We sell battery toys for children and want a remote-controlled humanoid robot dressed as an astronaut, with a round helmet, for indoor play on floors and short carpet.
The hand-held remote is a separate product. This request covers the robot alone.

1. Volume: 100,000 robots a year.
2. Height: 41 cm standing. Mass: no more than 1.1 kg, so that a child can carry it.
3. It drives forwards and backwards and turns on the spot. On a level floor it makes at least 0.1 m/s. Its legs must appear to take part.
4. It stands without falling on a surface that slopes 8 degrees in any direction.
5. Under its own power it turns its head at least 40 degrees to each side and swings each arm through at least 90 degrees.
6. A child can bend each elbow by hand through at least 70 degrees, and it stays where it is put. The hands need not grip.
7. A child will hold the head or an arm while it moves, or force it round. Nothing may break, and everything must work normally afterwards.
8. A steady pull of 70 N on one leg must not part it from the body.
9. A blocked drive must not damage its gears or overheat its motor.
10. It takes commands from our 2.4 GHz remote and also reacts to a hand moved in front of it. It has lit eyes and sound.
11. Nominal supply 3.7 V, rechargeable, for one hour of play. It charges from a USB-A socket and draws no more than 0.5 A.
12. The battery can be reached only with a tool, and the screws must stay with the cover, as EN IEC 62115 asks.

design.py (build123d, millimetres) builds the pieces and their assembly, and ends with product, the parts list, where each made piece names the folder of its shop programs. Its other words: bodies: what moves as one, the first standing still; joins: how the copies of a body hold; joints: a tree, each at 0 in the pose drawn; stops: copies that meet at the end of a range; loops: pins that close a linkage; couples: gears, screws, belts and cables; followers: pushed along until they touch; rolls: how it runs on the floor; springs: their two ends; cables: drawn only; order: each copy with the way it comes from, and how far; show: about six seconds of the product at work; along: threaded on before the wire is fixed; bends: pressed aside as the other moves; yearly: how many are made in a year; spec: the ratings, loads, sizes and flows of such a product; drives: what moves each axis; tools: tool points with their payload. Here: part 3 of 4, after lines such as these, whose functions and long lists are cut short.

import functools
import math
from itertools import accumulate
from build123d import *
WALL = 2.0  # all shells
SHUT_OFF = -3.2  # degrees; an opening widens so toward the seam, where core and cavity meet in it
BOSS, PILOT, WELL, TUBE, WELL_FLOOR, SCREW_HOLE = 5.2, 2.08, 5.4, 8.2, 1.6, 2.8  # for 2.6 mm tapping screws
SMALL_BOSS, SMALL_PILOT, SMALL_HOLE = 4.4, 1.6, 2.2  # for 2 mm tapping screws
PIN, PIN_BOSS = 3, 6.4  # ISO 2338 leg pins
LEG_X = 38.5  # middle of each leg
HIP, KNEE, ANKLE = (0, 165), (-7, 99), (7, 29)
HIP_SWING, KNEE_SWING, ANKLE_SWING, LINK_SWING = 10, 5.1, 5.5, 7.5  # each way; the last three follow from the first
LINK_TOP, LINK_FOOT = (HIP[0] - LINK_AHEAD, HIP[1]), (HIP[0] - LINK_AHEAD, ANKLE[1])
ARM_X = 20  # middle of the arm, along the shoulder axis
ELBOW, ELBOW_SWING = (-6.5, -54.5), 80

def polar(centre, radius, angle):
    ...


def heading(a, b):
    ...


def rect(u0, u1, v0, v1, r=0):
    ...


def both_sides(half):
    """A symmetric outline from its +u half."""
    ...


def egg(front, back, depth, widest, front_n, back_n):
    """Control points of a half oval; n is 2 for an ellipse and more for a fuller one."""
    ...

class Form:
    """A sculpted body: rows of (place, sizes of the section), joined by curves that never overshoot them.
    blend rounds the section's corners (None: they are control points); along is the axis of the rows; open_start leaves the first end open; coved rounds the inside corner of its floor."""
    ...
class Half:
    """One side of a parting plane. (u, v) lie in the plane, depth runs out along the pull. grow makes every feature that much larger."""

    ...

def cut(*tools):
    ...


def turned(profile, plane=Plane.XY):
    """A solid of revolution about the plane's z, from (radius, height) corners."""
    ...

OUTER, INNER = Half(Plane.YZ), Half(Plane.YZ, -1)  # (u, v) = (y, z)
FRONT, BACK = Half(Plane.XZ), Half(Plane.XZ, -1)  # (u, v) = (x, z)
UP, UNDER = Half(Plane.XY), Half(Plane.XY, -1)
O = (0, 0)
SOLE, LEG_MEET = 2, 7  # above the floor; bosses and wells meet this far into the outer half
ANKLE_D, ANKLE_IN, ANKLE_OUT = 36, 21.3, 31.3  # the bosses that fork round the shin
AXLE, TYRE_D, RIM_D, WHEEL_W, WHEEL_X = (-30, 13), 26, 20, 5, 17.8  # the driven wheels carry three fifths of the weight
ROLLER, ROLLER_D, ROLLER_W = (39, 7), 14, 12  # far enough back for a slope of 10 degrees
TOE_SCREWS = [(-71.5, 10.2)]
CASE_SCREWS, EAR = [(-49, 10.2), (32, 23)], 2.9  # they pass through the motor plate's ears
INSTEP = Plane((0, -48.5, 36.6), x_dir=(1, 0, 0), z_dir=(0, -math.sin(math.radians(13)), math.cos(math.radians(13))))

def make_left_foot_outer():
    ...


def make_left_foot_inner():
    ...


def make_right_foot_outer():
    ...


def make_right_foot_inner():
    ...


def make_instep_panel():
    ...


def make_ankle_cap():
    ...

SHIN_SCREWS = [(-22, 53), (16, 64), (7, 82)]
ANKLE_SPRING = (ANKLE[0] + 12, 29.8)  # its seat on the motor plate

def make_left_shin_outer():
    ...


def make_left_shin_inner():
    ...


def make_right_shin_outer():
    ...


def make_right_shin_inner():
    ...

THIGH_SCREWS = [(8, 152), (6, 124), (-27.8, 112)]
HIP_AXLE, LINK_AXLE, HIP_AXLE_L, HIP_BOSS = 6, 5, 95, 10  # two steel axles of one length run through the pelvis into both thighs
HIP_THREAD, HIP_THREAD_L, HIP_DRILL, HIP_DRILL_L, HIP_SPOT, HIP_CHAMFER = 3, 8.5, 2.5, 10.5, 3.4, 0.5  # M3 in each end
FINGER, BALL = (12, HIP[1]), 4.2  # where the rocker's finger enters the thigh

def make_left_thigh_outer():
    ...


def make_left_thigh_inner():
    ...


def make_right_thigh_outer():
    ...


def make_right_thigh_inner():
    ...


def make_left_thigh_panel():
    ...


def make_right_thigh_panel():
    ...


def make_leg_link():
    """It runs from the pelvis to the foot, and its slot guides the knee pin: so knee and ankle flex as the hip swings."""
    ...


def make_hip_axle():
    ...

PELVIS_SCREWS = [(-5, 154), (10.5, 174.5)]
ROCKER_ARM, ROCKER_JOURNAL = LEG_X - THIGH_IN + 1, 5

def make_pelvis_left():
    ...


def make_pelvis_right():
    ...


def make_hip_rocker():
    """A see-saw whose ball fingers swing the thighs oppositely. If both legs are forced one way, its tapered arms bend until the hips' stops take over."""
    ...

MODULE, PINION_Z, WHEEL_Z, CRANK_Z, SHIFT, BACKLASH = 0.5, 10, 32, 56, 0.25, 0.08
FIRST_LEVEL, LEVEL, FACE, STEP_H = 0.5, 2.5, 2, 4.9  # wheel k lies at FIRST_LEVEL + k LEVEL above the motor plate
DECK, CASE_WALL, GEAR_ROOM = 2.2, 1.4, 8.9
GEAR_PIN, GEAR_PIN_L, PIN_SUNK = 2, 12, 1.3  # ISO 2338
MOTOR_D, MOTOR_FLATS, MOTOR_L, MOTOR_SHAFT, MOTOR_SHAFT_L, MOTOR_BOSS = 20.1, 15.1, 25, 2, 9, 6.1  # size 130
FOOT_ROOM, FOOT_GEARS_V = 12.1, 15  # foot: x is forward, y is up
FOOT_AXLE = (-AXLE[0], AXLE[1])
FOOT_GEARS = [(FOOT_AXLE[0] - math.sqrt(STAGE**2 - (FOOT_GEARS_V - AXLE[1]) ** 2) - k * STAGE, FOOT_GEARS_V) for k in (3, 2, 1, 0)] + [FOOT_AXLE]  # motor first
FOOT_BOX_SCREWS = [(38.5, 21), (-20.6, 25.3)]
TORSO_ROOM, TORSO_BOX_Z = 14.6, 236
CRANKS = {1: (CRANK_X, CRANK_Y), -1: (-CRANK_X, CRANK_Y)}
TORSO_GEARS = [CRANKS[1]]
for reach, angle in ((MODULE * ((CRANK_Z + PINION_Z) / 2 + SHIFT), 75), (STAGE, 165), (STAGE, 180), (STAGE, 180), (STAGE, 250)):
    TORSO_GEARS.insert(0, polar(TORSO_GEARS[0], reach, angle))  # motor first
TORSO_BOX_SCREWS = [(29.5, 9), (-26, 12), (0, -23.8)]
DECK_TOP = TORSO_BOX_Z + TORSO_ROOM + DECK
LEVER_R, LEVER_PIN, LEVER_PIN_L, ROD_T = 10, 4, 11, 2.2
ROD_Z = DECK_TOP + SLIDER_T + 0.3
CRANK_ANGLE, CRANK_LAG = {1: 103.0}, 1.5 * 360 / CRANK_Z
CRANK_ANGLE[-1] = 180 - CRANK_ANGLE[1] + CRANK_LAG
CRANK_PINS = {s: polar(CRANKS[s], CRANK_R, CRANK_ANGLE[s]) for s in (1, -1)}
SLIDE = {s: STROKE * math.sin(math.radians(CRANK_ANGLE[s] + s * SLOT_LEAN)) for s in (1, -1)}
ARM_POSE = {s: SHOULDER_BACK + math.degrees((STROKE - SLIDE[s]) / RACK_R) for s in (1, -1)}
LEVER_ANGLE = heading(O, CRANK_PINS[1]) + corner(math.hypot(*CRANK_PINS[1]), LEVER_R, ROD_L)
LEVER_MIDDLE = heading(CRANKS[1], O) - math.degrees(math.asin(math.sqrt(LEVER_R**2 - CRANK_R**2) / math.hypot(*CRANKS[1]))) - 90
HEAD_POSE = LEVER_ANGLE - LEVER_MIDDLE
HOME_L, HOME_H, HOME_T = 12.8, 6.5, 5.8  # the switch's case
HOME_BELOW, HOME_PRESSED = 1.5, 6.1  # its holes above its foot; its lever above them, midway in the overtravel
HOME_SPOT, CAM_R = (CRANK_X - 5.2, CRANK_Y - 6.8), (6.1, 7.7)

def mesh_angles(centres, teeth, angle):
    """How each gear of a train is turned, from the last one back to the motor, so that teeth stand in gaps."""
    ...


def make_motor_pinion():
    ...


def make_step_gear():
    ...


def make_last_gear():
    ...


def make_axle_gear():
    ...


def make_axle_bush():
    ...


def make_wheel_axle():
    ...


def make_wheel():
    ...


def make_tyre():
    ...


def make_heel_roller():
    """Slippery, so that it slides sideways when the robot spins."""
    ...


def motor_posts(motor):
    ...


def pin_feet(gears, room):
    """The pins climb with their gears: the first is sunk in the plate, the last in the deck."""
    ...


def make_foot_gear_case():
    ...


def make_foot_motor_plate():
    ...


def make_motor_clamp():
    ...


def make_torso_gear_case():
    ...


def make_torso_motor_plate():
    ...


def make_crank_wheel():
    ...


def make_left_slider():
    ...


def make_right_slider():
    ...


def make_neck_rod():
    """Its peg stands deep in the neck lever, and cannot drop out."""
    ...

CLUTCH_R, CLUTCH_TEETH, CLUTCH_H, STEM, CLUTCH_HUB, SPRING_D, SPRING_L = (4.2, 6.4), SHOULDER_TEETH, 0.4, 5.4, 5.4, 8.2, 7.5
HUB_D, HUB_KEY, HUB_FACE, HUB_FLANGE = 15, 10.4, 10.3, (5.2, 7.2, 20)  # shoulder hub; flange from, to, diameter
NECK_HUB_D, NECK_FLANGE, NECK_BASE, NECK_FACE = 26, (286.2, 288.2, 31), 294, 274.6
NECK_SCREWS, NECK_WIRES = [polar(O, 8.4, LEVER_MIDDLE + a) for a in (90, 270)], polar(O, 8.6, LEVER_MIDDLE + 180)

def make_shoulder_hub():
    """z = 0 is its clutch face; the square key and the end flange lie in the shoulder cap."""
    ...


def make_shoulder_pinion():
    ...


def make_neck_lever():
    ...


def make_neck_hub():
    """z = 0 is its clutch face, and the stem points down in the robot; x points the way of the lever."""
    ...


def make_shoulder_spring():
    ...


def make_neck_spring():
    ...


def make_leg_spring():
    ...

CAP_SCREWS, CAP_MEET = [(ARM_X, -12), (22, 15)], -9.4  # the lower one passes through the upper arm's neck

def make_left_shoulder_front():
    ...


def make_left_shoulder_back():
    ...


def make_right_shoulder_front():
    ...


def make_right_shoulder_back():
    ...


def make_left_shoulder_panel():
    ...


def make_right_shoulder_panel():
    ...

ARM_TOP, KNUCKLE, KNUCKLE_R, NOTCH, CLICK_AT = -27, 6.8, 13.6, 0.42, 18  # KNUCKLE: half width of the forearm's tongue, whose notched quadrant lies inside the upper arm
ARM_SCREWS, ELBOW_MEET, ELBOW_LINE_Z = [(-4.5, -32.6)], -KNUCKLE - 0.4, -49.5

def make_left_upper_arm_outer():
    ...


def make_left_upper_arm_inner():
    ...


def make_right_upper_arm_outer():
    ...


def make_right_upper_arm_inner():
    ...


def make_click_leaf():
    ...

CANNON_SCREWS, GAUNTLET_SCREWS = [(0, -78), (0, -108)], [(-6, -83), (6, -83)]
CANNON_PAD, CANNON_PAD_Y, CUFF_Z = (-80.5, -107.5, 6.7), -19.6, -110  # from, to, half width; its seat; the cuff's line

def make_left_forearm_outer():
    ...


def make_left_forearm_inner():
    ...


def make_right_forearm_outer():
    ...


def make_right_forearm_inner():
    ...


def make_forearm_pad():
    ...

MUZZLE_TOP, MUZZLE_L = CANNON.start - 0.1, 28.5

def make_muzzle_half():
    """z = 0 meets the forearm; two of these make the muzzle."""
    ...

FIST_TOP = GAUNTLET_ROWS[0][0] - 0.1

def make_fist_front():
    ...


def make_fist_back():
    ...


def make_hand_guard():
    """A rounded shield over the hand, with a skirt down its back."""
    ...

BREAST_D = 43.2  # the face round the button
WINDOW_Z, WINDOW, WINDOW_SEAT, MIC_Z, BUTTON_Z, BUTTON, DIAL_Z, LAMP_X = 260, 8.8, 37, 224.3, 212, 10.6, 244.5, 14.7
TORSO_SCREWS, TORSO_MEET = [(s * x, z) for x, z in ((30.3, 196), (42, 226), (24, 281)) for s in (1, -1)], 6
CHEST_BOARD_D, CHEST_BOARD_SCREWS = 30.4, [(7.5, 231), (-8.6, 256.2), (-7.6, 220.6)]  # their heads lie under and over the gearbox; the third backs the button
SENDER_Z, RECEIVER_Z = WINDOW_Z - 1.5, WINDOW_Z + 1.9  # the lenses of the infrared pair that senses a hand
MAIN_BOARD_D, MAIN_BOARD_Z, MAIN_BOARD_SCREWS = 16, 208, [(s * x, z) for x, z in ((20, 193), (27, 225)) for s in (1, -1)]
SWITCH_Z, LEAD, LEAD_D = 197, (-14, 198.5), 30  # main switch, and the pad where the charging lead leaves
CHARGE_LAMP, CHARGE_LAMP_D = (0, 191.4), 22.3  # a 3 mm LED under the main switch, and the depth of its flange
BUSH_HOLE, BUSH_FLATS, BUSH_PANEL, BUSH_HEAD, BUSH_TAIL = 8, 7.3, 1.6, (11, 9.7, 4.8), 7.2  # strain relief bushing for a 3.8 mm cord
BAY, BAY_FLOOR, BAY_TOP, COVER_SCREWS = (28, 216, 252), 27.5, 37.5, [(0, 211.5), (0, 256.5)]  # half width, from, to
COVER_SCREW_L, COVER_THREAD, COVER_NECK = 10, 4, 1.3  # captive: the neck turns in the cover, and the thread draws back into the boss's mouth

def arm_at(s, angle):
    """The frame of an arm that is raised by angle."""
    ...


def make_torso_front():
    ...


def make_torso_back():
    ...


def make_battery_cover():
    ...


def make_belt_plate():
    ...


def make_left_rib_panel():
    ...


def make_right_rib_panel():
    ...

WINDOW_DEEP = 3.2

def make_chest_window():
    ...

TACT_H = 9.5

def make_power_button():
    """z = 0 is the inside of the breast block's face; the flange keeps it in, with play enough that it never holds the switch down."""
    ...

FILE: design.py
# ---------------------------------------------------------------- head: x = 0 on the helmet's seam, the face toward -y
HELMET_LOW, NECK_D = 308, 38
HELMET = Form(lambda f, b, w: egg(f, b, w, 0.58, 2.15, 2.5),  # z, front, back, half width
              [(HELMET_LOW, -27, 22, 22.5), (312, -37, 29, 27), (318, -47, 38, 33), (326, -54, 49, 39), (336, -58.5, 60, 43.5), (348, -58, 66, 45), (361, -55, 66.5, 43.5), (367, -53, 70, 41.5),
               (380, -48, 60, 34.5), (388, -42.5, 46, 29), (396, -38, 26, 22.5), (404, -38, 0, 15), (409, -38, -13, 11), (411, -36, -20, 8)], blend=None, step=5)
TAIL = Form(lambda f, b, w: egg(f, b, w, 0.35, 2, 2.5), [(368, 24, 75, 38.5), (374, 20, 69.5, 36.5), (381, 14, 58, 31.5), (387, 10, 42, 24)], blend=None)  # the crown ends in a lip
JAW = [(-42.5, 346), (-40, 333, 5), (-33, 327.5, 5), (-6, 322.5, 10), (22, 326), (50, 300), (-70, 300), (-70, 323), (-52, 324.5, 4), (-46.5, 330, 4)]  # sunk under cheek and chin
EAR_AT, EAR_D, EAR_SEAT = (15.5, 353), 41, 41.2
VISOR_LEAN = 25
VISOR_PLANE = Plane((0, -45, 370), x_dir=(1, 0, 0), z_dir=(0, -math.cos(math.radians(VISOR_LEAN)), math.sin(math.radians(VISOR_LEAN))))
VISOR = both_sides([(0, -40.8), (11, -40.2, 12), (22, -31, 14), (26.3, -15, 30), (26.5, 3, 20), (24, 25, 3), (17, 32.5, 6), (8.8, 39.2, 2), (0, 39.7)])
VISOR_SUNK, VISOR_T = 0.4, 3.2
HELMET_SCREWS, HELMET_MEET = [(-33, 324), (34, 329), (42, 374), (-1, 390)], 12
MASK_Y, MASK_Z, MASK_W, MASK_H, MASK_PEGS = -27.5, 354, 23, 14, (346, 362)
SPEAKER_Y, SPEAKER_Z, SPEAKER_D, SPEAKER_RIM = 52.5, 351, 36, 1.2
NECK_SHELF = HELMET_LOW + WALL + 0.6  # underside of the neck's flange


def helmet_openings(h):
    up, visor = Half(Plane.XY, 1, h.grow), Half(VISOR_PLANE, 1, h.grow)
    slots = [h.prism(rect(58, 75, SPEAKER_Z + k * 6 - 1, SPEAKER_Z + k * 6 + 1), 13, -2, SHUT_OFF) for k in (-1, 0, 1)]
    return [visor.prism(VISOR, -22, 30, 0, 0.15), up.rod(O, NECK_D + 0.2, HELMET_LOW - 2, NECK_SHELF, 0), *slots]


def helmet_rooms(h):
    return [h.form(TAIL, WALL - h.grow).cut(h.beyond(-1.2))]


def helmet_pockets(h):
    return [h.rod(EAR_AT, EAR_D + 0.3, EAR_SEAT, 50, -1), *(h.wells(HELMET_SCREWS, HELMET_MEET) if h.side > 0 else [])]


def helmet_half(h):
    shelf = h.prism(rect(-45, 45, NECK_SHELF + 2.3, NECK_SHELF + 3.7), 0, 45, -0.5).cut(UP.rod(O, NECK_D - 3, 300, 330, 0), h.prism(rect(-21.6, -15, 300, 330), 3.1, -1, 0))
    speaker = turned([(0, 2), (SPEAKER_D / 2 - 1.6, 2), (SPEAKER_D / 2 - 1.6, 0.05), (SPEAKER_D / 2 + 0.1, 0.05), (SPEAKER_D / 2 + 0.1, -SPEAKER_RIM - 0.1), (SPEAKER_D / 2 - 1.6, -SPEAKER_RIM - 0.1), (SPEAKER_D / 2 - 1.6, -6), (0, -6)], Plane((0, SPEAKER_Y, SPEAKER_Z), z_dir=(0, 1, 0)))
    ribs = [shelf, h.rod(EAR_AT, EAR_D + 4.3, EAR_SEAT - WALL, 50, -1), *(h.tubes(HELMET_SCREWS, HELMET_MEET) if h.side > 0 else h.bosses(HELMET_SCREWS, HELMET_MEET))]
    ribs += [h.prism(rect(SPEAKER_Y - 4, SPEAKER_Y + 1.8, SPEAKER_Z + z - 0.8, SPEAKER_Z + z + 0.8), 13, 45, -0.6) - speaker for z in (-8, 8)]
    sockets = [h.rod((MASK_Y, z), 5.4, MASK_W + 0.15, 45) - h.rod((MASK_Y, z), 2.6, 0, MASK_W + 4, 0) for z in MASK_PEGS]
    with BuildPart() as helmet:
        add(h.form(HELMET))
        cut(h.prism(JAW, -3, 50, -1) - h.form(HELMET, 0.8))
        add([h.form(TAIL).cut(h.beyond(-1)), h.rod(EAR_AT, EAR_D + 3, EAR_SEAT + 2.4, 34, -12)])
        cut(h.form(HELMET, WALL).fuse(*helmet_rooms(h)).cut(*ribs), h.beyond())
        cut(*helmet_openings(h), *helmet_pockets(h), h.rod(EAR_AT, 5.2, 35, 45, 0))
        add([socket & h.form(HELMET, WALL / 2) for socket in sockets])  # for the mask's pegs; the upper one stands behind the visor's window
        if h.side > 0:
            add(h.tubes(HELMET_SCREWS, HELMET_MEET, end=1))
            cut(*h.wells(HELMET_SCREWS, HELMET_MEET), *h.nests(HELMET_SCREWS, HELMET_MEET))
    return helmet.part


def make_helmet_left():
    return helmet_half(OUTER)


def make_helmet_right():
    return helmet_half(INNER)


def helmet_body(wall):
    """Both halves of the helmet's form, in the visor's frame."""
    half = OUTER.form(HELMET, wall).cut(OUTER.beyond())
    return VISOR_PLANE.to_local_coords(half.fuse(half.mirror(Plane.YZ)))


VISOR_FLANGE = both_sides([(11.5, -42.5, 12), (23.6, -32, 14), (28, -15, 30), (28.3, 3), (23, 6), (23, 24), (16, 31.5), (8, 38.5)])
POD, LENS = rect(-6, 6, 20.5, 37.5, 4), (0, 26)
VISOR_FLOOR = -14.4  # the rim ends in a flat land


def make_visor():
    face = UP.prism(VISOR, -21, 25, 0.7, 0.1)
    with BuildPart() as visor:
        add(helmet_body(VISOR_SUNK) & face)
        add(helmet_body(WALL + 0.12) & UP.prism(VISOR_FLANGE, -21, 25, 0.7))  # cemented behind the helmet's wall
        add(helmet_body(VISOR_SUNK - 1.3) & UP.prism(POD, -10, 15, 3))
        cut(helmet_body(VISOR_SUNK + VISOR_T), UP.beyond(VISOR_FLOOR))
        cut(UP.rod(LENS, 6, UP.depth(visor.part, LENS) - 1.2, 20, -5))
    return visor.part


EAR_FLANGE, GATE_FLAT = EAR_D / 2 - 1.85, 0.5  # the radius of the disc's flange


def gate_flat(radius):
    """A flat on the back of a round piece, which keeps the stub of its gate off its neighbour."""
    return UP.prism(rect(radius - GATE_FLAT, radius + 2, -8, 8), 0, 7, -1)


def make_ear_ring():
    r = EAR_D / 2
    with BuildPart() as ring:
        with BuildSketch(Plane.XZ):
            Polygon((r, 0), (r - 0.1, 3), (r - 0.9, 4), (r - 2.3, 4), (r - 3.1, 3.2), (r - 3.1, 1.5), (r - 1.6, 1.3), (r - 1.6, 0), align=None)
        revolve(axis=Axis.Z)
        cut(gate_flat(r))
    return ring.part


def make_ear_disc():
    r, top, dome = EAR_D / 2 - 3.25, 5.6, 65
    ball = lambda radius: Pos(0, 0, top - dome) * Rot(90, 0, 0) * Solid.make_sphere(radius)
    with BuildPart() as disc:
        add(turned([(0, 0), (EAR_FLANGE, 0), (EAR_FLANGE, 1.2), (r, 1.2), (r - 0.1, 6), (0, 6)]))
        add(ball(dome), mode=Mode.INTERSECT)
        cut(UP.rod(O, 2 * r - 3.4, -1, 5, 2) & ball(dome - 1.8), gate_flat(EAR_FLANGE))
    return disc.part


NECK_STEP = (32, 4.3, -4)  # the back of the neck's foot is set in: diameter, height, from y


def neck_step(grow=0.0):
    d, high, y = NECK_STEP
    return UP.prism(rect(-30, 30, y, 30), high + grow, -1, -1, grow) - UP.rod(O, d - 2 * grow, -2, high + 3, -1)


def make_neck():
    """The white neck: a cup screwed to the neck hub, whose flange and lug the helmet holds."""
    r, top = NECK_D / 2, NECK_SHELF - NECK_BASE
    with BuildPart() as neck:
        with BuildSketch(Plane.XZ):
            Polygon((0, 0), (r - 0.8, 0), (r - 0.3, 0.5), (r, top), (r + 2.2, top), (r + 2.2, top + 1.9), (r - 1.9, top + 1.9), (r - 2.2, WALL), (0, WALL), align=None)
        revolve(axis=Axis.Z)
        add(UP.prism(rect(-3, 3, -r - 2, -r + 1.2), top + 1, top + 4.2, 1))
        add(neck_step(1.8) & UP.rod(O, NECK_D - 3, 1, top, 0))
        cut(neck_step())
        cut(*(UP.rod(s, SCREW_HOLE, -1, 3, 0) for s in NECK_SCREWS), UP.rod(polar(O, 6, LEVER_MIDDLE + 180), 8, -1, 3, 0))
    return neck.part


EYE_X, EYE_DOTS = 11.5, [O, *(polar(O, 5, 60 * k + 30) for k in range(6))]
FACE_BOARD_SCREWS, FACE_BOARD_GAP, MASK_T = [(0, 8.5), (0, -8.5)], 1.9, 1.2  # the gap counts from the mask's middle


def make_led_mask():
    """z points to the face board. The LEDs lie close behind flared holes, and show to 45 degrees all round."""
    with BuildPart() as mask:
        with BuildSketch():
            RectangleRounded(2 * MASK_W, 2 * MASK_H, 3)
            with Locations(*((s * (MASK_W + 1), z - MASK_Z) for s in (1, -1) for z in MASK_PEGS)):
                Rectangle(4.4, 2.2)
        extrude(amount=MASK_T / 2, both=True)
        with Locations(Plane.XY.offset(-MASK_T / 2).location * Rot(180, 0, 0)):
            with Locations(*((s * EYE_X + x, y) for s in (1, -1) for x, y in EYE_DOTS)):
                CounterSinkHole(1.3, 2.1, counter_sink_angle=90)
        add([UP.rod(s, SMALL_BOSS, 0, end, 0) for s in FACE_BOARD_SCREWS for end in (FACE_BOARD_GAP, -3)])
        cut(*(UP.rod(s, SMALL_PILOT, -4, 3, 0) for s in FACE_BOARD_SCREWS))
    return mask.part


# ---------------------------------------------------------------- circuit boards; sockets as (x, z) in the robot
BOARD_T = 1.6
MAIN_BOARD = both_sides([(24, 189, 1), (24, 203, 1), (31, 207, 1), (31, 232.5, 1)])
MAIN_SOCKETS = {"left foot": (11.5, 193), "right foot": (-11.5, 193), "torso": (-16.5, 201.5), "chest": (27, 214), "cell": (17, 220.5), "head": (-12, 223), "usb": (16, 201)}
MOTOR_FUSES = [(x, 207) for x in (-7, 0, 7)]  # on the main board's front
CHEST_BOARD_Z, CHEST_SOCKET = 237, (6.5, 222.8)
CHEST_BOARD = both_sides([(10, 208, 1), (11, 230, 1), (18, 238, 1), (18, 251, 1), (12, 258, 1), (12, 267, 1)])
FACE_BOARD, FACE_SOCKET, SPEAKER_SOCKET = rect(-21, 21, -13, 13, 2), (0, 0), (-11.5, -9.5)  # about its own middle
SOCKET_H, CELL_SOCKET_H, LAMP_PINS = 6, 7, [(-1.27, 0), (1.27, 0)]  # JST PH and XH
SWITCH_PINS, TACT_PINS, MIC_PINS = [(x, 0) for x in (-4.7, 0, 4.7)], [(x, y) for x in (-3.25, 3.25) for y in (-2.25, 2.25)], [(-1.27, 0), (1.27, 0)]


def bare_board(outline, middle, holes):
    with BuildPart() as board:
        add(UP.prism([(x, z - middle, r) for x, z, r in outline], 0, BOARD_T, 0))
        cut(*(UP.rod((x, z - middle), d, -1, 3, 0) for d, spots in holes for x, z in spots))
    return board.part


def make_main_board():
    return bare_board(MAIN_BOARD, MAIN_BOARD_Z, [(SMALL_HOLE, MAIN_BOARD_SCREWS), (1.6, [(x, SWITCH_Z + y) for x, y in SWITCH_PINS]), (0.9, [(CHARGE_LAMP[0] + x, CHARGE_LAMP[1] + y) for x, y in LAMP_PINS])])


def make_chest_board():
    return bare_board(CHEST_BOARD, CHEST_BOARD_Z, [(SMALL_HOLE, CHEST_BOARD_SCREWS), (1, [(x, BUTTON_Z + y) for x, y in TACT_PINS]), (0.8, [(x, MIC_Z + y) for x, y in MIC_PINS])])


def make_face_board():
    return bare_board(FACE_BOARD, 0, [(SMALL_HOLE, FACE_BOARD_SCREWS)])


# ---------------------------------------------------------------- bought parts
LOW, HIGH = (Align.CENTER, Align.CENTER, Align.MIN), (Align.CENTER, Align.CENTER, Align.MAX)
MOTOR_TAG, MOTOR_TAG_L = 6.6, 3
CELL, CELL_X, FOAM = (52, 34, 6), -1.5, 1  # lithium polymer 603450
USB_SHELL, USB_GRIP, USB_CABLE = (12, 4.5, 12), (16, 8, 28), 3.8  # USB-A


def tapping_screw(d, length):
    head, high = {2: (3.8, 1.66), 2.6: (4.9, 2.16)}[d]
    with BuildPart() as screw:
        add(turned([(0, -length), (0.1 * d, -length), (d / 2, 0.8 * d - length), (d / 2, 0), (head / 2, 0), (head / 2, 0.58 * high), (0.34 * head, high), (0, high)]))
        with Locations((0, 0, high)):
            for angle in (0, 90):  # cross recess
                Box(0.5 * head, 0.2 * d, 0.55 * high, rotation=(0, 0, angle), align=HIGH, mode=Mode.SUBTRACT)
    return screw.part


def make_cover_screw():
    with BuildPart() as screw:
        add(tapping_screw(2, COVER_SCREW_L))
        cut(turned([(COVER_NECK / 2, 0), (1.5, 0), (1.5, COVER_THREAD - COVER_SCREW_L), (COVER_NECK / 2, COVER_THREAD - COVER_SCREW_L)]))
    return screw.part


def make_hip_screw():
    """ISO 7045, M3 x 8."""
    with BuildPart() as screw:
        add(turned([(0, -8), (1.15, -8), (1.5, -7.65), (1.5, 0), (2.8, 0), (2.8, 1.1), (2.4, 1.9), (1.6, 2.4), (0, 2.4)]))
        with Locations((0, 0, 2.4)):
            for angle in (0, 90):  # cross recess
                Box(2.8, 0.6, 1.3, rotation=(0, 0, angle), align=HIGH, mode=Mode.SUBTRACT)
    return screw.part


def dowel_pin(d, length):
    with BuildPart() as pin:
        Cylinder(d / 2, length, align=LOW)
        chamfer(pin.edges().filter_by(GeomType.CIRCLE), d / 10)
    return pin.part


def washer(bore, outside, thick):
    with BuildPart() as ring:
        Cylinder(outside / 2, thick, align=LOW)
        Hole(bore / 2)
    return ring.part

def make_motor():
    with BuildPart() as motor:
        for top, length, less in ((0, MOTOR_L - 5, 0), (5 - MOTOR_L, 5, 1)):  # can, end cap
            with BuildSketch(Plane.XY.offset(top)):
                Circle((MOTOR_D - less) / 2)
                Rectangle(MOTOR_D + 1, MOTOR_FLATS - less, mode=Mode.INTERSECT)
            extrude(amount=-length)
        fillet(motor.faces().sort_by(Axis.Z)[-1].edges(), 0.9)
        Cylinder(MOTOR_BOSS / 2, 1.6, align=LOW)
        Cylinder(MOTOR_SHAFT / 2 + 0.02, 5.2, mode=Mode.SUBTRACT)
        with Locations((0, 0, -MOTOR_L)):
            Cylinder(MOTOR_BOSS / 2, 1.5, align=HIGH)  # rear bearing
            with Locations((MOTOR_TAG, 0), (-MOTOR_TAG, 0)):
                Box(0.4, 2, MOTOR_TAG_L, align=HIGH)
    return motor.part


def make_motor_shaft():
    with BuildPart() as shaft:
        with Locations((0, 0, -2.5)):
            Cylinder(MOTOR_SHAFT / 2, MOTOR_SHAFT_L + 2.5, align=LOW)
        chamfer(shaft.edges().group_by(Axis.Z)[-1], 0.2)
    return shaft.part


def make_motor_capacitor():
    """It lies behind the rear bearing, with its leads on the motor's tags."""
    with BuildPart() as capacitor:
        Cylinder(2.2, 1.9)
        fillet(capacitor.edges().filter_by(GeomType.CIRCLE), 0.8)
        Cylinder(0.25, 2 * MOTOR_TAG - 0.4, rotation=(0, 90, 0))
    return capacitor.part


HOME_HX, HOME_HY, HOME_REACH, HOME_LIFT, HOME_WIDE = -5.4, 5.3, 10.8, 12.5, 3.2  # the home switch's lever: its hinge, length, slope at rest and width
HOME_PITCH, HOME_HOLE, HOME_PX, HOME_PD = 6.5, 2, -1.5, 1.6  # mounting holes and plunger
HOME_TX, HOME_TERM_W, HOME_TERM_L, HOME_TERM_T = [-5.08, 0, 5.08], 1.2, 3.5, 0.5  # terminals


def make_home_switch():
    top = HOME_H - HOME_BELOW
    with BuildPart() as case:
        with Locations((0, top - HOME_H / 2, HOME_T / 2)):
            Box(HOME_L, HOME_H, HOME_T)
        chamfer(case.edges().filter_by(Axis.Z), 0.4)
        with Locations((-HOME_PITCH / 2, 0, HOME_T / 2), (HOME_PITCH / 2, 0, HOME_T / 2)):
            Cylinder(HOME_HOLE / 2, HOME_T, mode=Mode.SUBTRACT)
        with Locations((HOME_PX, top - 1.4, HOME_T / 2)):
            Box(HOME_PD + 0.9, 2.8, HOME_PD + 0.1, mode=Mode.SUBTRACT)  # the plunger's guide
        with Locations((HOME_HX, HOME_HY, HOME_T / 2)):
            Cylinder(0.65, HOME_WIDE + 0.2, mode=Mode.SUBTRACT)  # groove for the lever's hinge
        with BuildSketch(Plane.XY.offset(HOME_T - 1.2)):
            with Locations((0, top - HOME_H / 2)):
                Rectangle(HOME_L, HOME_H)
                Rectangle(HOME_L - 0.4, HOME_H - 0.4, mode=Mode.SUBTRACT)
        extrude(amount=0.15, mode=Mode.SUBTRACT)  # joint of case and cover
    return case.part


def make_home_lever():
    under = (HOME_PX - HOME_HX) * math.tan(math.radians(HOME_LIFT)) + HOME_HY  # the lever's height over the plunger
    foot = HOME_H - HOME_BELOW - 1
    with BuildPart() as lever:
        with Locations(Location((HOME_HX, HOME_HY, HOME_T / 2), (0, 0, HOME_LIFT))):
            Cylinder(0.6, HOME_WIDE)  # rolled end, the hinge
            with Locations((HOME_REACH / 2, 0, 0)):
                Box(HOME_REACH, 0.3, HOME_WIDE)
        with Locations(Location((HOME_PX, (under - 0.1 + foot) / 2, HOME_T / 2), (90, 0, 0))):
            Cylinder(HOME_PD / 2, under - 0.1 - foot)  # the plunger, which follows the lever
    return lever.part


def make_home_terminals():
    with BuildPart() as tabs:
        with Locations(*[(x, -HOME_BELOW - HOME_TERM_L / 2, HOME_T / 2) for x in HOME_TX]):
            Box(HOME_TERM_T, HOME_TERM_L, HOME_TERM_W)
    return tabs.part


def make_charge_lamp():
    with BuildPart() as lamp:
        Cylinder(1.9, 1, align=LOW)
        Cylinder(1.5, 5.2, align=LOW)
        fillet(lamp.edges().group_by(Axis.Z)[-1], 1.4)
        with Locations(*LAMP_PINS):
            Box(0.5, 0.5, CHARGE_LAMP_D - MAIN_BOARD_D + BOARD_T + 1, align=HIGH)
    return lamp.part


def make_motor_fuse():
    with BuildPart() as fuse:
        Box(4.5, 3.2, 0.8, align=LOW)
    return fuse.part


def make_speaker():
    r = SPEAKER_D / 2
    with BuildPart() as speaker:
        add(turned([(0, -1), (5.8, -2.2), (r - 2.4, -0.5), (r - 2.4, 0), (r, 0), (r, -SPEAKER_RIM), (r - 2.7, -SPEAKER_RIM), (14.9, -3.5), (8, -3.5), (8, -5.5), (0, -5.5)]))
        with Locations((0, -11.2, -3.5)):
            Box(6, 5.9, 0.6, align=HIGH)  # solder pads
    return speaker.part


def make_cell():
    long, wide, thick = CELL
    with BuildPart() as cell:
        with Locations((-2.25, 0)):
            Box(long - 4.5, wide, thick, align=LOW)
        fillet(cell.edges().filter_by(Axis.X), 0.3 * thick)
        with Locations((long / 2 - 2.25, 0, thick / 2)):
            Box(4.5, wide - 1.5, 3.6)  # protection board
    return cell.part


def make_cell_tape():
    with BuildPart() as tape:
        Box(36, 24, FOAM, align=LOW)
    return tape.part


def make_usb_shell():
    wide, high, long = USB_SHELL
    with BuildPart() as shell:
        with BuildSketch():
            RectangleRounded(wide, high, 0.5)
        extrude(amount=long)
        with Locations((0, 0.975, long)):
            Box(wide - 0.6, 1.95, 9, align=HIGH, mode=Mode.SUBTRACT)
        with Locations(*((x, y, long - 6.2) for x in (-2.8, 2.8) for y in (-high / 2, high / 2))):
            Box(2.3, 1, 2.3, mode=Mode.SUBTRACT)  # latch windows
    return shell.part


def make_usb_grip():
    wide, high, long = USB_GRIP
    with BuildPart() as grip:
        Box(wide, high, long - 9, align=HIGH)
        fillet(grip.edges().filter_by(Axis.Z), 0.3 * high)
        with Locations((0, 0, 4.5 - long)):
            Cone(USB_CABLE / 2 + 0.6, USB_CABLE / 2 + 1.6, 9)  # strain relief
    return grip.part


def make_cord_bush():
    wide, high, head = BUSH_HEAD
    with BuildPart() as bush:
        Cylinder(BUSH_HOLE / 2 - 0.1, BUSH_PANEL + 0.1, align=HIGH)
        with Locations((0, 0, -BUSH_TAIL)):
            Cone(BUSH_HOLE / 2 - 0.9, BUSH_HOLE / 2 + 0.5, BUSH_TAIL - BUSH_PANEL - 0.1, align=LOW)  # snaps behind the wall
        Box(2 * BUSH_HOLE, BUSH_FLATS - 0.2, 3 * BUSH_TAIL, mode=Mode.INTERSECT)
        with BuildSketch():
            Circle(wide / 2)
            Rectangle(wide + 1, high, mode=Mode.INTERSECT)
        extrude(amount=head)
        fillet(bush.faces().sort_by(Axis.Z)[-1].edges(), 0.8)
        Cylinder(USB_CABLE / 2, 3 * BUSH_TAIL, mode=Mode.SUBTRACT)
        with Locations((0, 0, -BUSH_TAIL)):
            Box(2 * BUSH_HOLE, 0.3, BUSH_TAIL, align=LOW, mode=Mode.SUBTRACT)  # split between its halves
    return bush.part


def make_slide_switch():
    with BuildPart() as body:
        Box(12.7, 6.9, 8, align=LOW)
        with Locations((0, 0, 8)):
            Box(8.2, 3.2, 2, mode=Mode.SUBTRACT)
        with Locations(*SWITCH_PINS):
            Box(1.2, 0.4, 3.2, align=HIGH)
    return body.part


def make_switch_lever():
    with BuildPart() as lever:
        with Locations((-2, 0, 7.05)):
            Box(4, 3, 4.95, align=LOW)
    return lever.part


def make_tact_switch():
    with BuildPart() as body:
        Box(6, 6, 3.5, align=LOW)
        with Locations((0, 0, 3.5)):
            Cylinder(1.85, 2.6, mode=Mode.SUBTRACT)
        with Locations(*((x, y, 1.3) for x, y in TACT_PINS)):
            Box(0.6, 0.7, 4.8, align=HIGH)
    return body.part


def make_tact_plunger():
    with BuildPart() as plunger:
        with Locations((0, 0, TACT_H)):
            Cylinder(1.75, TACT_H - 2.7, align=HIGH)
    return plunger.part


def make_sender_sleeve():
    """It keeps the sender's light from the receiver beside it."""
    with BuildPart() as sleeve:
        Cylinder(1.75, WINDOW_SEAT + WINDOW_DEEP - CHEST_BOARD_D - 0.1, align=LOW)
        Hole(1.5)
    return sleeve.part


def make_microphone():
    with BuildPart() as mic:
        Cylinder(3, 2.7, align=LOW)
        with Locations(*MIC_PINS):
            Cylinder(0.2, 2, align=HIGH)
    return mic.part


# ---------------------------------------------------------------- places; in every list the left side comes first
SIDES = (1, -1)
LEG = {s: Pos(s * LEG_X, 0, 0) for s in SIDES}
ARM = {s: arm_at(s, ARM_POSE[s]) for s in SIDES}
HEAD = Rot(0, 0, HEAD_POSE)
ACROSS = {s: Half(Plane.YZ, s) for s in SIDES}  # toward the robot's left and right
ARM_INSIDE = {s: Half(Plane.YZ.offset(s * ARM_X), -s) for s in SIDES}
FOOT_BOXES = [Plane((s * LEG_X - EAR, 0, 0), x_dir=(0, -1, 0), z_dir=(-1, 0, 0)).location for s in SIDES]
TORSO_BOX = Pos(0, 0, TORSO_BOX_Z)
FLIP = Rot(180, 0, 0)
TRAINS = [(box, FOOT_GEARS, mesh_angles(FOOT_GEARS, WHEEL_Z, 0)) for box in FOOT_BOXES] + [(TORSO_BOX, TORSO_GEARS, mesh_angles(TORSO_GEARS, CRANK_Z, CRANK_ANGLE[1]))]
MOTORS = [box * Pos(*gears[0], -DECK) for box, gears, _ in TRAINS]
STEP_GEARS = [[box * Pos(*gears[k], FIRST_LEVEL + (k - 1) * LEVEL) * Rot(0, 0, angles[k]) for k in range(1, len(gears) - 1)] for box, gears, angles in TRAINS]
GEAR_PINS = [box * Pos(*p, foot) for (box, gears, _), room in zip(TRAINS, (FOOT_ROOM, FOOT_ROOM, TORSO_ROOM)) for p, foot in zip(gears[1:-1], pin_feet(gears[1:-1], room))]
AXLES = [box * Pos(*FOOT_AXLE, -EAR) for box in FOOT_BOXES]
WHEELS = [axle * side * Pos(0, 0, WHEEL_X) for axle in AXLES for side in (Pos(), FLIP)]
CRANK_PIN_TOPS = [Pos(*CRANK_PINS[s], ROD_Z + ROD_T + 0.2) for s in SIDES]
LEVER_PIN_AT = polar(O, LEVER_R, LEVER_ANGLE)
HUBS = [ARM[s] * Plane((-s * HUB_FACE, 0, 0), x_dir=(0, 0, -1), z_dir=(-s, 0, 0)).location for s in SIDES] + [Pos(0, 0, NECK_FACE) * Rot(0, 0, LEVER_ANGLE) * FLIP]
MAIN_BOARD_AT = FRONT.seat((0, MAIN_BOARD_Z), -MAIN_BOARD_D)
FACE_BOARD_Y = MASK_Y + FACE_BOARD_GAP + BOARD_T
SWITCH_AT, TACT_AT = BACK.seat((0, SWITCH_Z), MAIN_BOARD_D), FRONT.seat((0, BUTTON_Z), CHEST_BOARD_D)
SPEAKER_AT = HEAD * Plane((0, SPEAKER_Y, SPEAKER_Z), x_dir=(-1, 0, 0), z_dir=(0, 1, 0)).location
BAY_Z = (BAY[1] + BAY[2]) / 2
USB_AT = Pos(-11, 37, 110) * Rot(0, 202, 0)
HOME_AT = FRONT.seat((HOME_SPOT[0], TORSO_BOX_Z + HOME_BELOW), -HOME_SPOT[1] - HOME_T / 2)
SHORT_PIN, LONG_PIN = 45, 55
BIG_WASHER = 0.8

if __name__ == "__main__":
    screw, long_screw, small_screw, case_screw = tapping_screw(2.6, 8), tapping_screw(2.6, 16), tapping_screw(2, 6), tapping_screw(2, 8)
    short_pin, long_pin, gear_pin = dowel_pin(PIN, SHORT_PIN), dowel_pin(PIN, LONG_PIN), dowel_pin(GEAR_PIN, GEAR_PIN_L)
    big_washer, crank_washer, cover_screw, hip_screw, motor_capacitor = washer(3.2, 9, BIG_WASHER), washer(2.7, 6, 0.5), make_cover_screw(), make_hip_screw(), make_motor_capacitor()
    motor, motor_shaft, motor_pinion, motor_clamp, step_gear, last_gear = make_motor(), make_motor_shaft(), make_motor_pinion(), make_motor_clamp(), make_step_gear(), make_last_gear()
    foot_motor_plate, foot_gear_case, axle_gear, axle_bush, wheel_axle = make_foot_motor_plate(), make_foot_gear_case(), make_axle_gear(), make_axle_bush(), make_wheel_axle()
    wheel, tyre, heel_roller, instep_panel, ankle_cap, leg_link = make_wheel(), make_tyre(), make_heel_roller(), make_instep_panel(), make_ankle_cap(), make_leg_link()
    leg_spring, crank_wheel, shoulder_hub, shoulder_pinion, shoulder_spring = make_leg_spring(), make_crank_wheel(), make_shoulder_hub(), make_shoulder_pinion(), make_shoulder_spring()
    click_leaf, muzzle_half, ear_ring, ear_disc, motor_fuse = make_click_leaf(), make_muzzle_half(), make_ear_ring(), make_ear_disc(), make_motor_fuse()
    assembly = Compound(children=[
        Pos() * make_torso_front(),  # Torso front-1
        Pos() * make_torso_back(),  # Torso back-1
        *[BACK.seat(p, WELL_FLOOR - TORSO_MEET) * screw for p in TORSO_SCREWS],  # Torso screw
        Pos() * make_belt_plate(),  # Belt plate-1
        Pos() * make_left_rib_panel(),  # Left rib panel-1
        Pos() * make_right_rib_panel(),  # Right rib panel-1
        FRONT.seat((0, WINDOW_Z), WINDOW_SEAT) * make_chest_window(),  # Chest window-1
        FRONT.seat((0, BUTTON_Z), BREAST_D - WALL) * make_power_button(),  # Power button-1
        FRONT.seat((0, CHEST_BOARD_Z), CHEST_BOARD_D - BOARD_T) * make_chest_board(),  # Chest board-1
        *[FRONT.seat(p, CHEST_BOARD_D - BOARD_T, -1) * small_screw for p in CHEST_BOARD_SCREWS],  # Chest board screw
        TACT_AT * make_tact_switch(),  # Tact switch-1
        TACT_AT * make_tact_plunger(),  # Tact plunger-1
        FRONT.seat((0, MIC_Z), CHEST_BOARD_D) * make_microphone(),  # Microphone-1
        FRONT.seat((0, SENDER_Z), CHEST_BOARD_D) * make_sender_sleeve(),  # Sender sleeve-1
        MAIN_BOARD_AT * make_main_board(),  # Main board-1
        *[FRONT.seat(p, BOARD_T - MAIN_BOARD_D) * small_screw for p in MAIN_BOARD_SCREWS],  # Main board screw
        SWITCH_AT * make_slide_switch(),  # Main switch-1
        SWITCH_AT * make_switch_lever(),  # Switch lever-1
        BACK.seat(CHARGE_LAMP, CHARGE_LAMP_D) * make_charge_lamp(),  # Charge lamp-1
        *[FRONT.seat(p, BOARD_T - MAIN_BOARD_D) * motor_fuse for p in MOTOR_FUSES],  # Motor fuse
        BACK.seat((CELL_X - 2, BAY_Z), BAY_FLOOR) * make_cell_tape(),  # Foam tape-1
        BACK.seat((CELL_X, BAY_Z), BAY_FLOOR + FOAM) * make_cell(),  # Cell-1
        BACK.seat((0, BAY_Z), BAY_TOP - 1.8) * make_battery_cover(),  # Battery cover-1
        *[BACK.seat(p, BAY_TOP) * cover_screw for p in COVER_SCREWS],  # Cover screw
        BACK.seat(LEAD, LEAD_D) * make_cord_bush(),  # Cord bush-1
        USB_AT * make_usb_shell(),  # USB plug shell-1
        USB_AT * make_usb_grip(),  # USB plug grip-1
        *[place * motor for place in MOTORS],  # Motor
        *[place * motor_shaft for place in MOTORS],  # Motor shaft
        *[place * Pos(0, 0, -MOTOR_L - 2.5) * motor_capacitor for place in MOTORS],  # Motor capacitor
        *[box * Pos(*gears[0], 0.2) * Rot(0, 0, angles[0]) * motor_pinion for box, gears, angles in TRAINS],  # Motor pinion
        *[place * Pos(0, 0, -MOTOR_L) * FLIP * motor_clamp for place in MOTORS],  # Motor clamp
        *[place * Pos(*p, -MOTOR_L - 1.5) * FLIP * small_screw for place in MOTORS for p in motor_posts(O)],  # Clamp screw
        *[place * step_gear for train in STEP_GEARS for place in train[:-1]],  # Step gear
        *[train[-1] * last_gear for train in STEP_GEARS],  # Last gear
        *[place * gear_pin for place in GEAR_PINS],  # Gear pin
        *[box * foot_motor_plate for box in FOOT_BOXES],  # Foot motor plate
        *[box * foot_gear_case for box in FOOT_BOXES],  # Foot gear case
        *[box * Pos(*p, -DECK) * FLIP * case_screw for box in FOOT_BOXES for p in FOOT_BOX_SCREWS],  # Foot gearbox screw
        *[box * Pos(*FOOT_AXLE) * axle_gear for box in FOOT_BOXES],  # Axle gear
        *[box * Pos(*FOOT_AXLE) * axle_bush for box in FOOT_BOXES],  # Axle bush
        *[place * wheel_axle for place in AXLES],  # Wheel axle
        *[place * wheel for place in WHEELS],  # Wheel
        *[place * Pos(0, 0, 0.1) * tyre for place in WHEELS],  # Tyre
        *[LEG[s] * OUTER.seat(ROLLER, -SHORT_PIN / 2) * short_pin for s in SIDES],  # Roller pin
        *[LEG[s] * OUTER.seat(ROLLER, 0) * heel_roller for s in SIDES],  # Heel roller
        TORSO_BOX * make_torso_motor_plate(),  # Torso motor plate-1
        HOME_AT * make_home_switch(),  # Home switch-1
        HOME_AT * make_home_lever(),  # Home lever-1
        HOME_AT * make_home_terminals(),  # Home terminals-1
        TORSO_BOX * make_torso_gear_case(),  # Torso gear case-1
        *[TORSO_BOX * Pos(*p, -DECK) * FLIP * case_screw for p in TORSO_BOX_SCREWS],  # Torso gearbox screw
        *[TORSO_BOX * Pos(*CRANKS[s], FIRST_LEVEL + 4 * LEVEL) * Rot(0, 0, CRANK_ANGLE[s]) * crank_wheel for s in SIDES],  # Crank wheel
        *[place * crank_washer for place in CRANK_PIN_TOPS],  # Crank washer
        *[place * Pos(0, 0, 0.5) * small_screw for place in CRANK_PIN_TOPS],  # Crank screw
        Pos(0, SLIDE[1], DECK_TOP) * make_left_slider(),  # Left slider-1
        Pos(0, SLIDE[-1], DECK_TOP) * make_right_slider(),  # Right slider-1
        Pos(*CRANK_PINS[1], ROD_Z) * Rot(0, 0, heading(CRANK_PINS[1], LEVER_PIN_AT)) * make_neck_rod(),  # Neck rod-1
        *[place * shoulder_hub for place in HUBS[:2]],  # Shoulder hub
        *[place * shoulder_pinion for place in HUBS[:2]],  # Shoulder pinion
        *[place * Pos(0, 0, CLUTCH_HUB) * shoulder_spring for place in HUBS[:2]],  # Shoulder spring
        HUBS[2] * make_neck_hub(),  # Neck hub-1
        HUBS[2] * make_neck_lever(),  # Neck lever-1
        HUBS[2] * Pos(0, 0, CLUTCH_HUB) * make_neck_spring(),  # Neck spring-1
        *[place * Pos(0, 0, CLUTCH_HUB + SPRING_L) * big_washer for place in HUBS],  # Clutch washer
        *[place * Pos(0, 0, CLUTCH_HUB + SPRING_L + BIG_WASHER) * screw for place in HUBS],  # Clutch screw
        HEAD * Pos(0, 0, NECK_BASE) * make_neck(),  # Neck-1
        *[HEAD * Pos(*p, NECK_BASE + WALL) * screw for p in NECK_SCREWS],  # Neck screw
        HEAD * make_helmet_left(),  # Helmet left-1
        HEAD * make_helmet_right(),  # Helmet right-1
        *[HEAD * OUTER.seat(p, WELL_FLOOR - HELMET_MEET) * screw for p in HELMET_SCREWS],  # Helmet screw
        HEAD * VISOR_PLANE.location * make_visor(),  # Visor-1
        *[HEAD * ACROSS[s].seat(EAR_AT, EAR_SEAT) * ear_ring for s in SIDES],  # Ear ring
        *[HEAD * ACROSS[s].seat(EAR_AT, EAR_SEAT) * ear_disc for s in SIDES],  # Ear disc
        HEAD * BACK.seat((0, MASK_Z), MASK_Y) * make_led_mask(),  # LED mask-1
        HEAD * FRONT.seat((0, MASK_Z), -FACE_BOARD_Y) * make_face_board(),  # Face board-1
        *[HEAD * BACK.seat((x, MASK_Z + z), FACE_BOARD_Y) * small_screw for x, z in FACE_BOARD_SCREWS],  # Face board screw
        SPEAKER_AT * make_speaker(),  # Speaker-1
        ARM[1] * make_left_shoulder_front(),  # Left shoulder front-1
        ARM[1] * make_left_shoulder_back(),  # Left shoulder back-1
        ARM[1] * make_left_shoulder_panel(),  # Left shoulder panel-1
        ARM[-1] * make_right_shoulder_front(),  # Right shoulder front-1
        ARM[-1] * make_right_shoulder_back(),  # Right shoulder back-1
        ARM[-1] * make_right_shoulder_panel(),  # Right shoulder panel-1
        *[ARM[s] * BACK.seat((s * x, z), WELL_FLOOR - CAP_MEET) * screw for s in SIDES for x, z in CAP_SCREWS],  # Shoulder screw
        ARM[1] * make_left_upper_arm_outer(),  # Left upper arm outer-1
        ARM[1] * make_left_upper_arm_inner(),  # Left upper arm inner-1
        ARM[-1] * make_right_upper_arm_outer(),  # Right upper arm outer-1
        ARM[-1] * make_right_upper_arm_inner(),  # Right upper arm inner-1
        *[ARM[s] * ARM_INSIDE[s].seat(p, WELL_FLOOR - meet) * screw for s in SIDES for p, meet in ((ARM_SCREWS[0], 0), (ELBOW, ELBOW_MEET))],  # Upper arm screw
        *[ARM[s] * INNER.seat(ELBOW, -s * ARM_X) * Rot(0, 0, -90 - CLICK_AT) * click_leaf for s in SIDES],  # Click leaf
        ARM[1] * make_left_forearm_outer(),  # Left forearm outer-1
        ARM[1] * make_left_forearm_inner(),  # Left forearm inner-1
        ARM[-1] * make_right_forearm_outer(),  # Right forearm outer-1
        ARM[-1] * make_right_forearm_inner(),  # Right forearm inner-1
        *[ARM[s] * ARM_INSIDE[s].seat(p, WELL_FLOOR) * screw for s, spots in zip(SIDES, (CANNON_SCREWS, GAUNTLET_SCREWS)) for p in spots],  # Forearm screw
        ARM[1] * FRONT.seat((ARM_X, (CANNON_PAD[0] + CANNON_PAD[1]) / 2), -CANNON_PAD_Y) * make_forearm_pad(),  # Forearm pad-1
        *[ARM[1] * Pos(ARM_X, 0, MUZZLE_TOP) * Rot(0, 0, angle) * muzzle_half for angle in (0, 180)],  # Muzzle half
        ARM[-1] * Pos(0, 0, FIST_TOP) * make_fist_front(),  # Fist front-1
        ARM[-1] * Pos(0, 0, FIST_TOP) * make_fist_back(),  # Fist back-1
        ARM[-1] * Pos(0, 0, FIST_TOP) * make_hand_guard(),  # Hand guard-1
        Pos() * make_pelvis_left(),  # Pelvis left-1
        Pos() * make_pelvis_right(),  # Pelvis right-1
        *[OUTER.seat(p, WELL_FLOOR - LEG_MEET) * screw for p in PELVIS_SCREWS],  # Pelvis screw
        Plane((0, *FINGER), x_dir=(-1, 0, 0), z_dir=(0, 1, 0)).location * make_hip_rocker(),  # Hip rocker-1
        OUTER.seat(LINK_TOP, -HIP_AXLE_L / 2) * dowel_pin(LINK_AXLE, HIP_AXLE_L),  # Link axle-1
        OUTER.seat(HIP, 0) * make_hip_axle(),  # Hip axle-1
        *[ACROSS[s].seat(HIP, HIP_AXLE_L / 2) * big_washer for s in SIDES],  # Hip washer
        *[ACROSS[s].seat(HIP, HIP_AXLE_L / 2 + BIG_WASHER) * hip_screw for s in SIDES],  # Hip screw
        LEG[1] * make_left_thigh_outer(),  # Left thigh outer-1
        LEG[1] * make_left_thigh_inner(),  # Left thigh inner-1
        LEG[1] * make_left_thigh_panel(),  # Left thigh panel-1
        LEG[-1] * make_right_thigh_outer(),  # Right thigh outer-1
        LEG[-1] * make_right_thigh_inner(),  # Right thigh inner-1
        LEG[-1] * make_right_thigh_panel(),  # Right thigh panel-1
        *[LEG[s] * ACROSS[-s].seat(p, WELL_FLOOR - LEG_MEET) * screw for s in SIDES for p in THIGH_SCREWS],  # Thigh screw
        *[LEG[s] * leg_link for s in SIDES],  # Leg link
        *[LEG[s] * OUTER.seat(KNEE, -SHORT_PIN / 2) * short_pin for s in SIDES],  # Knee pin
        LEG[1] * make_left_shin_outer(),  # Left shin outer-1
        LEG[1] * make_left_shin_inner(),  # Left shin inner-1
        LEG[-1] * make_right_shin_outer(),  # Right shin outer-1
        LEG[-1] * make_right_shin_inner(),  # Right shin inner-1
        *[LEG[s] * ACROSS[-s].seat(p, WELL_FLOOR - LEG_MEET) * screw for s in SIDES for p in SHIN_SCREWS],  # Shin screw
        *[LEG[s] * OUTER.seat(ANKLE, -LONG_PIN / 2) * long_pin for s in SIDES],  # Ankle pin
        *[LEG[s] * OUTER.seat(LINK_FOOT, -SHORT_PIN / 2) * short_pin for s in SIDES],  # Link pin
        *[LEG[s] * Pos(0, *ANKLE_SPRING) * leg_spring for s in SIDES],  # Ankle spring
        LEG[1] * make_left_foot_outer(),  # Left foot outer-1
        LEG[1] * make_left_foot_inner(),  # Left foot inner-1
        LEG[-1] * make_right_foot_outer(),  # Right foot outer-1
        LEG[-1] * make_right_foot_inner(),  # Right foot inner-1
        *[LEG[s] * ACROSS[-s].seat(p, WELL_FLOOR + EAR) * long_screw for s in SIDES for p in CASE_SCREWS],  # Foot screw
        *[LEG[s] * ACROSS[-s].seat(p, WELL_FLOOR - LEG_MEET) * screw for s in SIDES for p in TOE_SCREWS],  # Toe screw
        *[LEG[s] * INSTEP.location * instep_panel for s in SIDES],  # Instep panel
        *[LEG[s] * ACROSS[s].seat(ANKLE, ANKLE_OUT) * ankle_cap for s in SIDES],  # Outer ankle cap
        *[LEG[s] * ACROSS[-s].seat(ANKLE, ANKLE_OUT) * ankle_cap for s in SIDES],  # Inner ankle cap
    ])


# ---------------------------------------------------------------- the product
WHITE, GREY, DARK, BLUE, SMOKED, NATURAL = "white plastic", "#7c8994 plastic", "black plastic", "#1c80c6 paint", "#23230f plastic", "#efeadb plastic"
POM, MOTOR_NAME, HOME_NAME = "acetal (POM)", "small brushed DC motor 130, 3.7 V, 13000 rpm", "subminiature microswitch with lever, 13 x 6, 3 A, PCB"
X, Y, Z = [1, 0, 0], [0, 1, 0], [0, 0, 1]


def made(material, finish, *names, **more):
    return {name: {"folder": name.lower().replace(" ", "_"), "material": material, "finish": finish, **more} for name in names}


def bought(what, *names, **more):
    return {name: {"bought": what, **more} for name in names}


def both(*names):
    return [f"{side} {name}" for side in ("Left", "Right") for name in names]


def copies(name, each, group=0):
    """The names of one group of a piece's copies."""
    return [f"{name}-{group * each + k + 1}" for k in range(each)]


def at(place, *point):
    return [round(c, 3) for c in (place * Pos(*point)).position]


def way(place, *direction):
    return [round(c, 4) for c in (place * Pos(*direction)).position - place.position]


def hinge(name, on, moves, place, **more):
    """It turns about the place's z."""
    return {"name": name, "type": "hinge", "on": on, "moves": moves, "at": at(place, 0, 0, 0), "axis": way(place, *Z), **more}


def put(names, source=None, travel=30):
    return {"put": [names] if isinstance(names, str) else names, **({"from": source, "travel": travel} if source else {})}


def minus(v):
    return [-c for c in v]


def cable(d, finish, *points):
    """Through (body, point); it runs straight into its ends."""
    p = [Vector(*q) for _, q in points]
    ahead = [(b - a).normalized() for a, b in zip(p, p[1:])]
    ways = [ahead[0], *(a + b for a, b in zip(ahead, ahead[1:])), ahead[-1]]
    return {"d": d, "finish": finish, "through": [[body, [round(c, 2) for c in q], [round(c, 3) for c in w.normalized()]] for (body, _), q, w in zip(points, p, ways)]}


pieces = {
    **made("ABS", WHITE, "Torso front", "Torso back", "Battery cover", "Neck", "Helmet left", "Helmet right", "Pelvis left", "Pelvis right", "Hand guard",
           *both(*(f"{limb} {half}" for limb in ("foot", "shin", "thigh", "upper arm", "forearm") for half in ("outer", "inner")), "shoulder front", "shoulder back")),
    **made("ABS", GREY, "Belt plate", "Forearm pad", "Muzzle half", *both("rib panel", "thigh panel")),
    **made("ABS", "#565e60 plastic", "Fist front", "Fist back"),
    **made("ABS", GREY, "Outer ankle cap", folder="ankle_cap"),
    **made("ABS", WHITE, "Inner ankle cap", folder="ankle_cap"),
    **made("ABS", BLUE, "Instep panel", *both("shoulder panel")),
    **made("ABS", "#c9ccd0 paint", "Ear ring"),
    **made("ABS", DARK, "Power button", "LED mask", "Foot gear case", "Foot motor plate", "Torso gear case", "Torso motor plate", "Motor clamp", "Wheel"),
    **made("PC", SMOKED, "Visor", "Ear disc", "Chest window"),
    **made(POM, NATURAL, "Motor pinion", "Step gear", "Axle gear", "Last gear", "Axle bush", "Heel roller", "Crank wheel", "Neck rod", "Neck lever", "Neck hub", "Shoulder hub", "Shoulder pinion", "Hip rocker", "Leg link", *both("slider")),
    **made(POM, NATURAL, "Click leaf", flexible=True),
    **made("TPE", "black rubber", "Tyre"),
    **made("free-cutting steel 11SMnPb30", "zinc steel", "Wheel axle"),
    **made("free-cutting steel 11SMnPb30", "zinc steel", "Hip axle",
           threads=[{"male": False, "d": HIP_THREAD, "pitch": 0.5, "from": [0, 0, s * HIP_AXLE_L / 2], "to": [0, 0, s * (HIP_AXLE_L / 2 - HIP_THREAD_L)]} for s in SIDES]),
    **made("spring steel", "steel", "Shoulder spring", "Neck spring"),
    **made("spring steel", "steel", "Ankle spring", folder="leg_spring"),
    **made("FR4", "green", "Main board", "Face board"),
    **made("FR4", "black", "Chest board"),
    **bought("TAPPING 2.6x8", *(f"{name} screw" for name in ("Torso", "Clutch", "Neck", "Helmet", "Shoulder", "Upper arm", "Forearm", "Pelvis", "Thigh", "Shin", "Toe"))),
    **bought("TAPPING 2.6x16", "Foot screw"),
    **bought("TAPPING 2x6", "Main board screw", "Chest board screw", "Face board screw", "Clamp screw", "Crank screw"),
    **bought("TAPPING 2x8", "Foot gearbox screw", "Torso gearbox screw"),

    **bought(f"captive pan-head screw for battery doors, 2 x {COVER_SCREW_L}, necked, with {COVER_THREAD} of tapping thread", "Cover screw", material="steel", finish="zinc steel", grams=0.25,
             threads=[{"male": True, "d": 2, "pitch": -0.8, "from": [0, 0, COVER_THREAD - COVER_SCREW_L], "to": [0, 0, -COVER_SCREW_L]}]),
    **bought(f"ISO7045 M{HIP_THREAD}x8", "Hip screw"),
    **bought(f"ISO2338 {PIN}x{SHORT_PIN}", "Knee pin", "Link pin", "Roller pin"),
    **bought(f"ISO2338 {PIN}x{LONG_PIN}", "Ankle pin"),
    **bought(f"ISO2338 {LINK_AXLE}x{HIP_AXLE_L}", "Link axle"),
    **bought(f"ISO2338 {GEAR_PIN}x{GEAR_PIN_L}", "Gear pin"),
    **bought("ISO7089 M2.5", "Crank washer"),
    **bought("large or penny washer ISO7093 M3, 9 x 0.8, zinc steel", "Clutch washer", "Hip washer", material="mild steel", finish="zinc steel", grams=0.35),
    **bought(MOTOR_NAME, "Motor", material="steel", finish="zinc steel", grams=16.6),
    **bought(MOTOR_NAME, "Motor shaft", material="steel", finish="steel", grams=0.27),
    **bought("ceramic disc capacitor, 100 nF, 50 V", "Motor capacitor", material="ceramic", finish="#c8782a plastic", grams=0.12),
    **bought(HOME_NAME, "Home switch", material="pbt", finish=DARK, grams=0.45),
    **bought(HOME_NAME, "Home lever", material="stainless steel 301", finish="stainless steel", grams=0.1),
    **bought(HOME_NAME, "Home terminals", material="brass", finish="silver-plated", grams=0.066),
    **bought("red lamp LED, 3 mm, 20 mA, its leads cropped to 9", "Charge lamp", material="epoxy", finish="red plastic", grams=0.1),
    **bought("resettable fuse, surface-mounted, 4.5 x 3.2, holds 0.5 A, trips at 1 A", "Motor fuse", material="epoxy", finish=DARK, grams=0.04),
    **bought("round film-cone speaker, 36 mm, 8 ohm, 0.5 W", "Speaker", material="zinc steel", finish="zinc steel", grams=9),
    **bought("lithium pouch cell 603450, 3.7 V, 1.2 Ah, 3 A steady, 6 x 34 x 52, with protection board and its thermistor cut-out, leads and XH plug", "Cell", material="foil pouch, lithium polymer", finish="silver foil", grams=22),
    **bought("double-sided foam tape 36 x 24 x 1", "Foam tape", material="foam", finish="black", grams=0.1),
    **bought("USB plug, USB-A, moulded on a 3.8 mm cable, 2 A", "USB plug shell", material="stainless steel 304", finish="nickel", grams=1.3),
    **bought("USB plug, USB-A, moulded on a 3.8 mm cable, 2 A", "USB plug grip", material="pvc", finish="#10222e plastic", grams=4),
    **bought("slide switch SPDT, 12.7 x 6.9, 4 mm travel, lever 4, 3 A", "Main switch", material="zinc steel", finish="zinc steel", grams=1.54),
    **bought("slide switch SPDT, 12.7 x 6.9, 4 mm travel, lever 4, 3 A", "Switch lever", material="pom", finish=DARK, grams=0.3),
    **bought("tactile switch 6 x 6 x 9.5, through-hole, 1.6 N", "Tact switch", material="pa6", finish=DARK, grams=0.25),
    **bought("tactile switch 6 x 6 x 9.5, through-hole, 1.6 N", "Tact plunger", material="pom", finish="grey plastic", grams=0.09),
    **bought("black PVC sleeving, 3 mm bore, 0.25 wall, cut to 9.7", "Sender sleeve", material="pvc", finish=DARK, grams=0.034),
    **bought("strain relief bushing, hole 8 x 7.3, round cord 3.8", "Cord bush", material="pa6", finish=DARK, grams=0.54),
    **bought("electret microphone with pins, 6 mm, 2 V", "Microphone", material="aluminium", finish="black", grams=0.26),
}
ROCKER_SWING = math.degrees(math.asin(FINGER[0] * math.tan(math.radians(HIP_SWING)) / ROCKER_ARM))
# Each hub stands in one body with its pinion or lever, though their clutch slips when it is forced; button and plunger only touch
bodies = {"torso": ["Torso front-1"], "rocker": ["Hip rocker-1"], "neck rod": ["Neck rod-1"], "button": ["Power button-1", "Tact plunger-1"], "switch": ["Switch lever-1"], "home lever": ["Home lever-1"],
          "head": ["Helmet left-1", "Helmet right-1", "Visor-1", "Neck-1", "Neck hub-1", "Neck lever-1", "Neck spring-1", "Clutch washer-3", "Clutch screw-3", "LED mask-1", "Face board-1", "Speaker-1",
                   *copies("Neck screw", 2), *copies("Helmet screw", 4), *copies("Face board screw", 2), *copies("Ear ring", 2), *copies("Ear disc", 2)]}
joins = [[f"{name}-1", "Torso front-1", "glue"] for name in ("Belt plate", "Left rib panel", "Right rib panel", "Chest window")]
joins += [["Visor-1", "Helmet right-1", "glue"], ["Ear ring-1", "Helmet left-1", "glue"], ["Ear ring-2", "Helmet right-1", "glue"], ["Foam tape-1", "Torso back-1", "glue"], ["Cell-1", "Foam tape-1", "glue"],  # the tape peels off
          ["Muzzle half-1", "Muzzle half-2", "glue"], ["Fist front-1", "Fist back-1", "glue"], ["Hand guard-1", "Fist front-1", "glue"], ["Forearm pad-1", "Left forearm outer-1", "glue"],
          ["Main switch-1", "Main board-1", "solder"], ["Tact switch-1", "Chest board-1", "solder"], ["Microphone-1", "Chest board-1", "solder"],
          ["Sender sleeve-1", "Chest board-1", "glue"], ["Cord bush-1", "Torso back-1", "snap"], ["Charge lamp-1", "Main board-1", "solder"], *([fuse, "Main board-1", "solder"] for fuse in copies("Motor fuse", 3)), ["Home switch-1", "Torso motor plate-1", "glue"]]
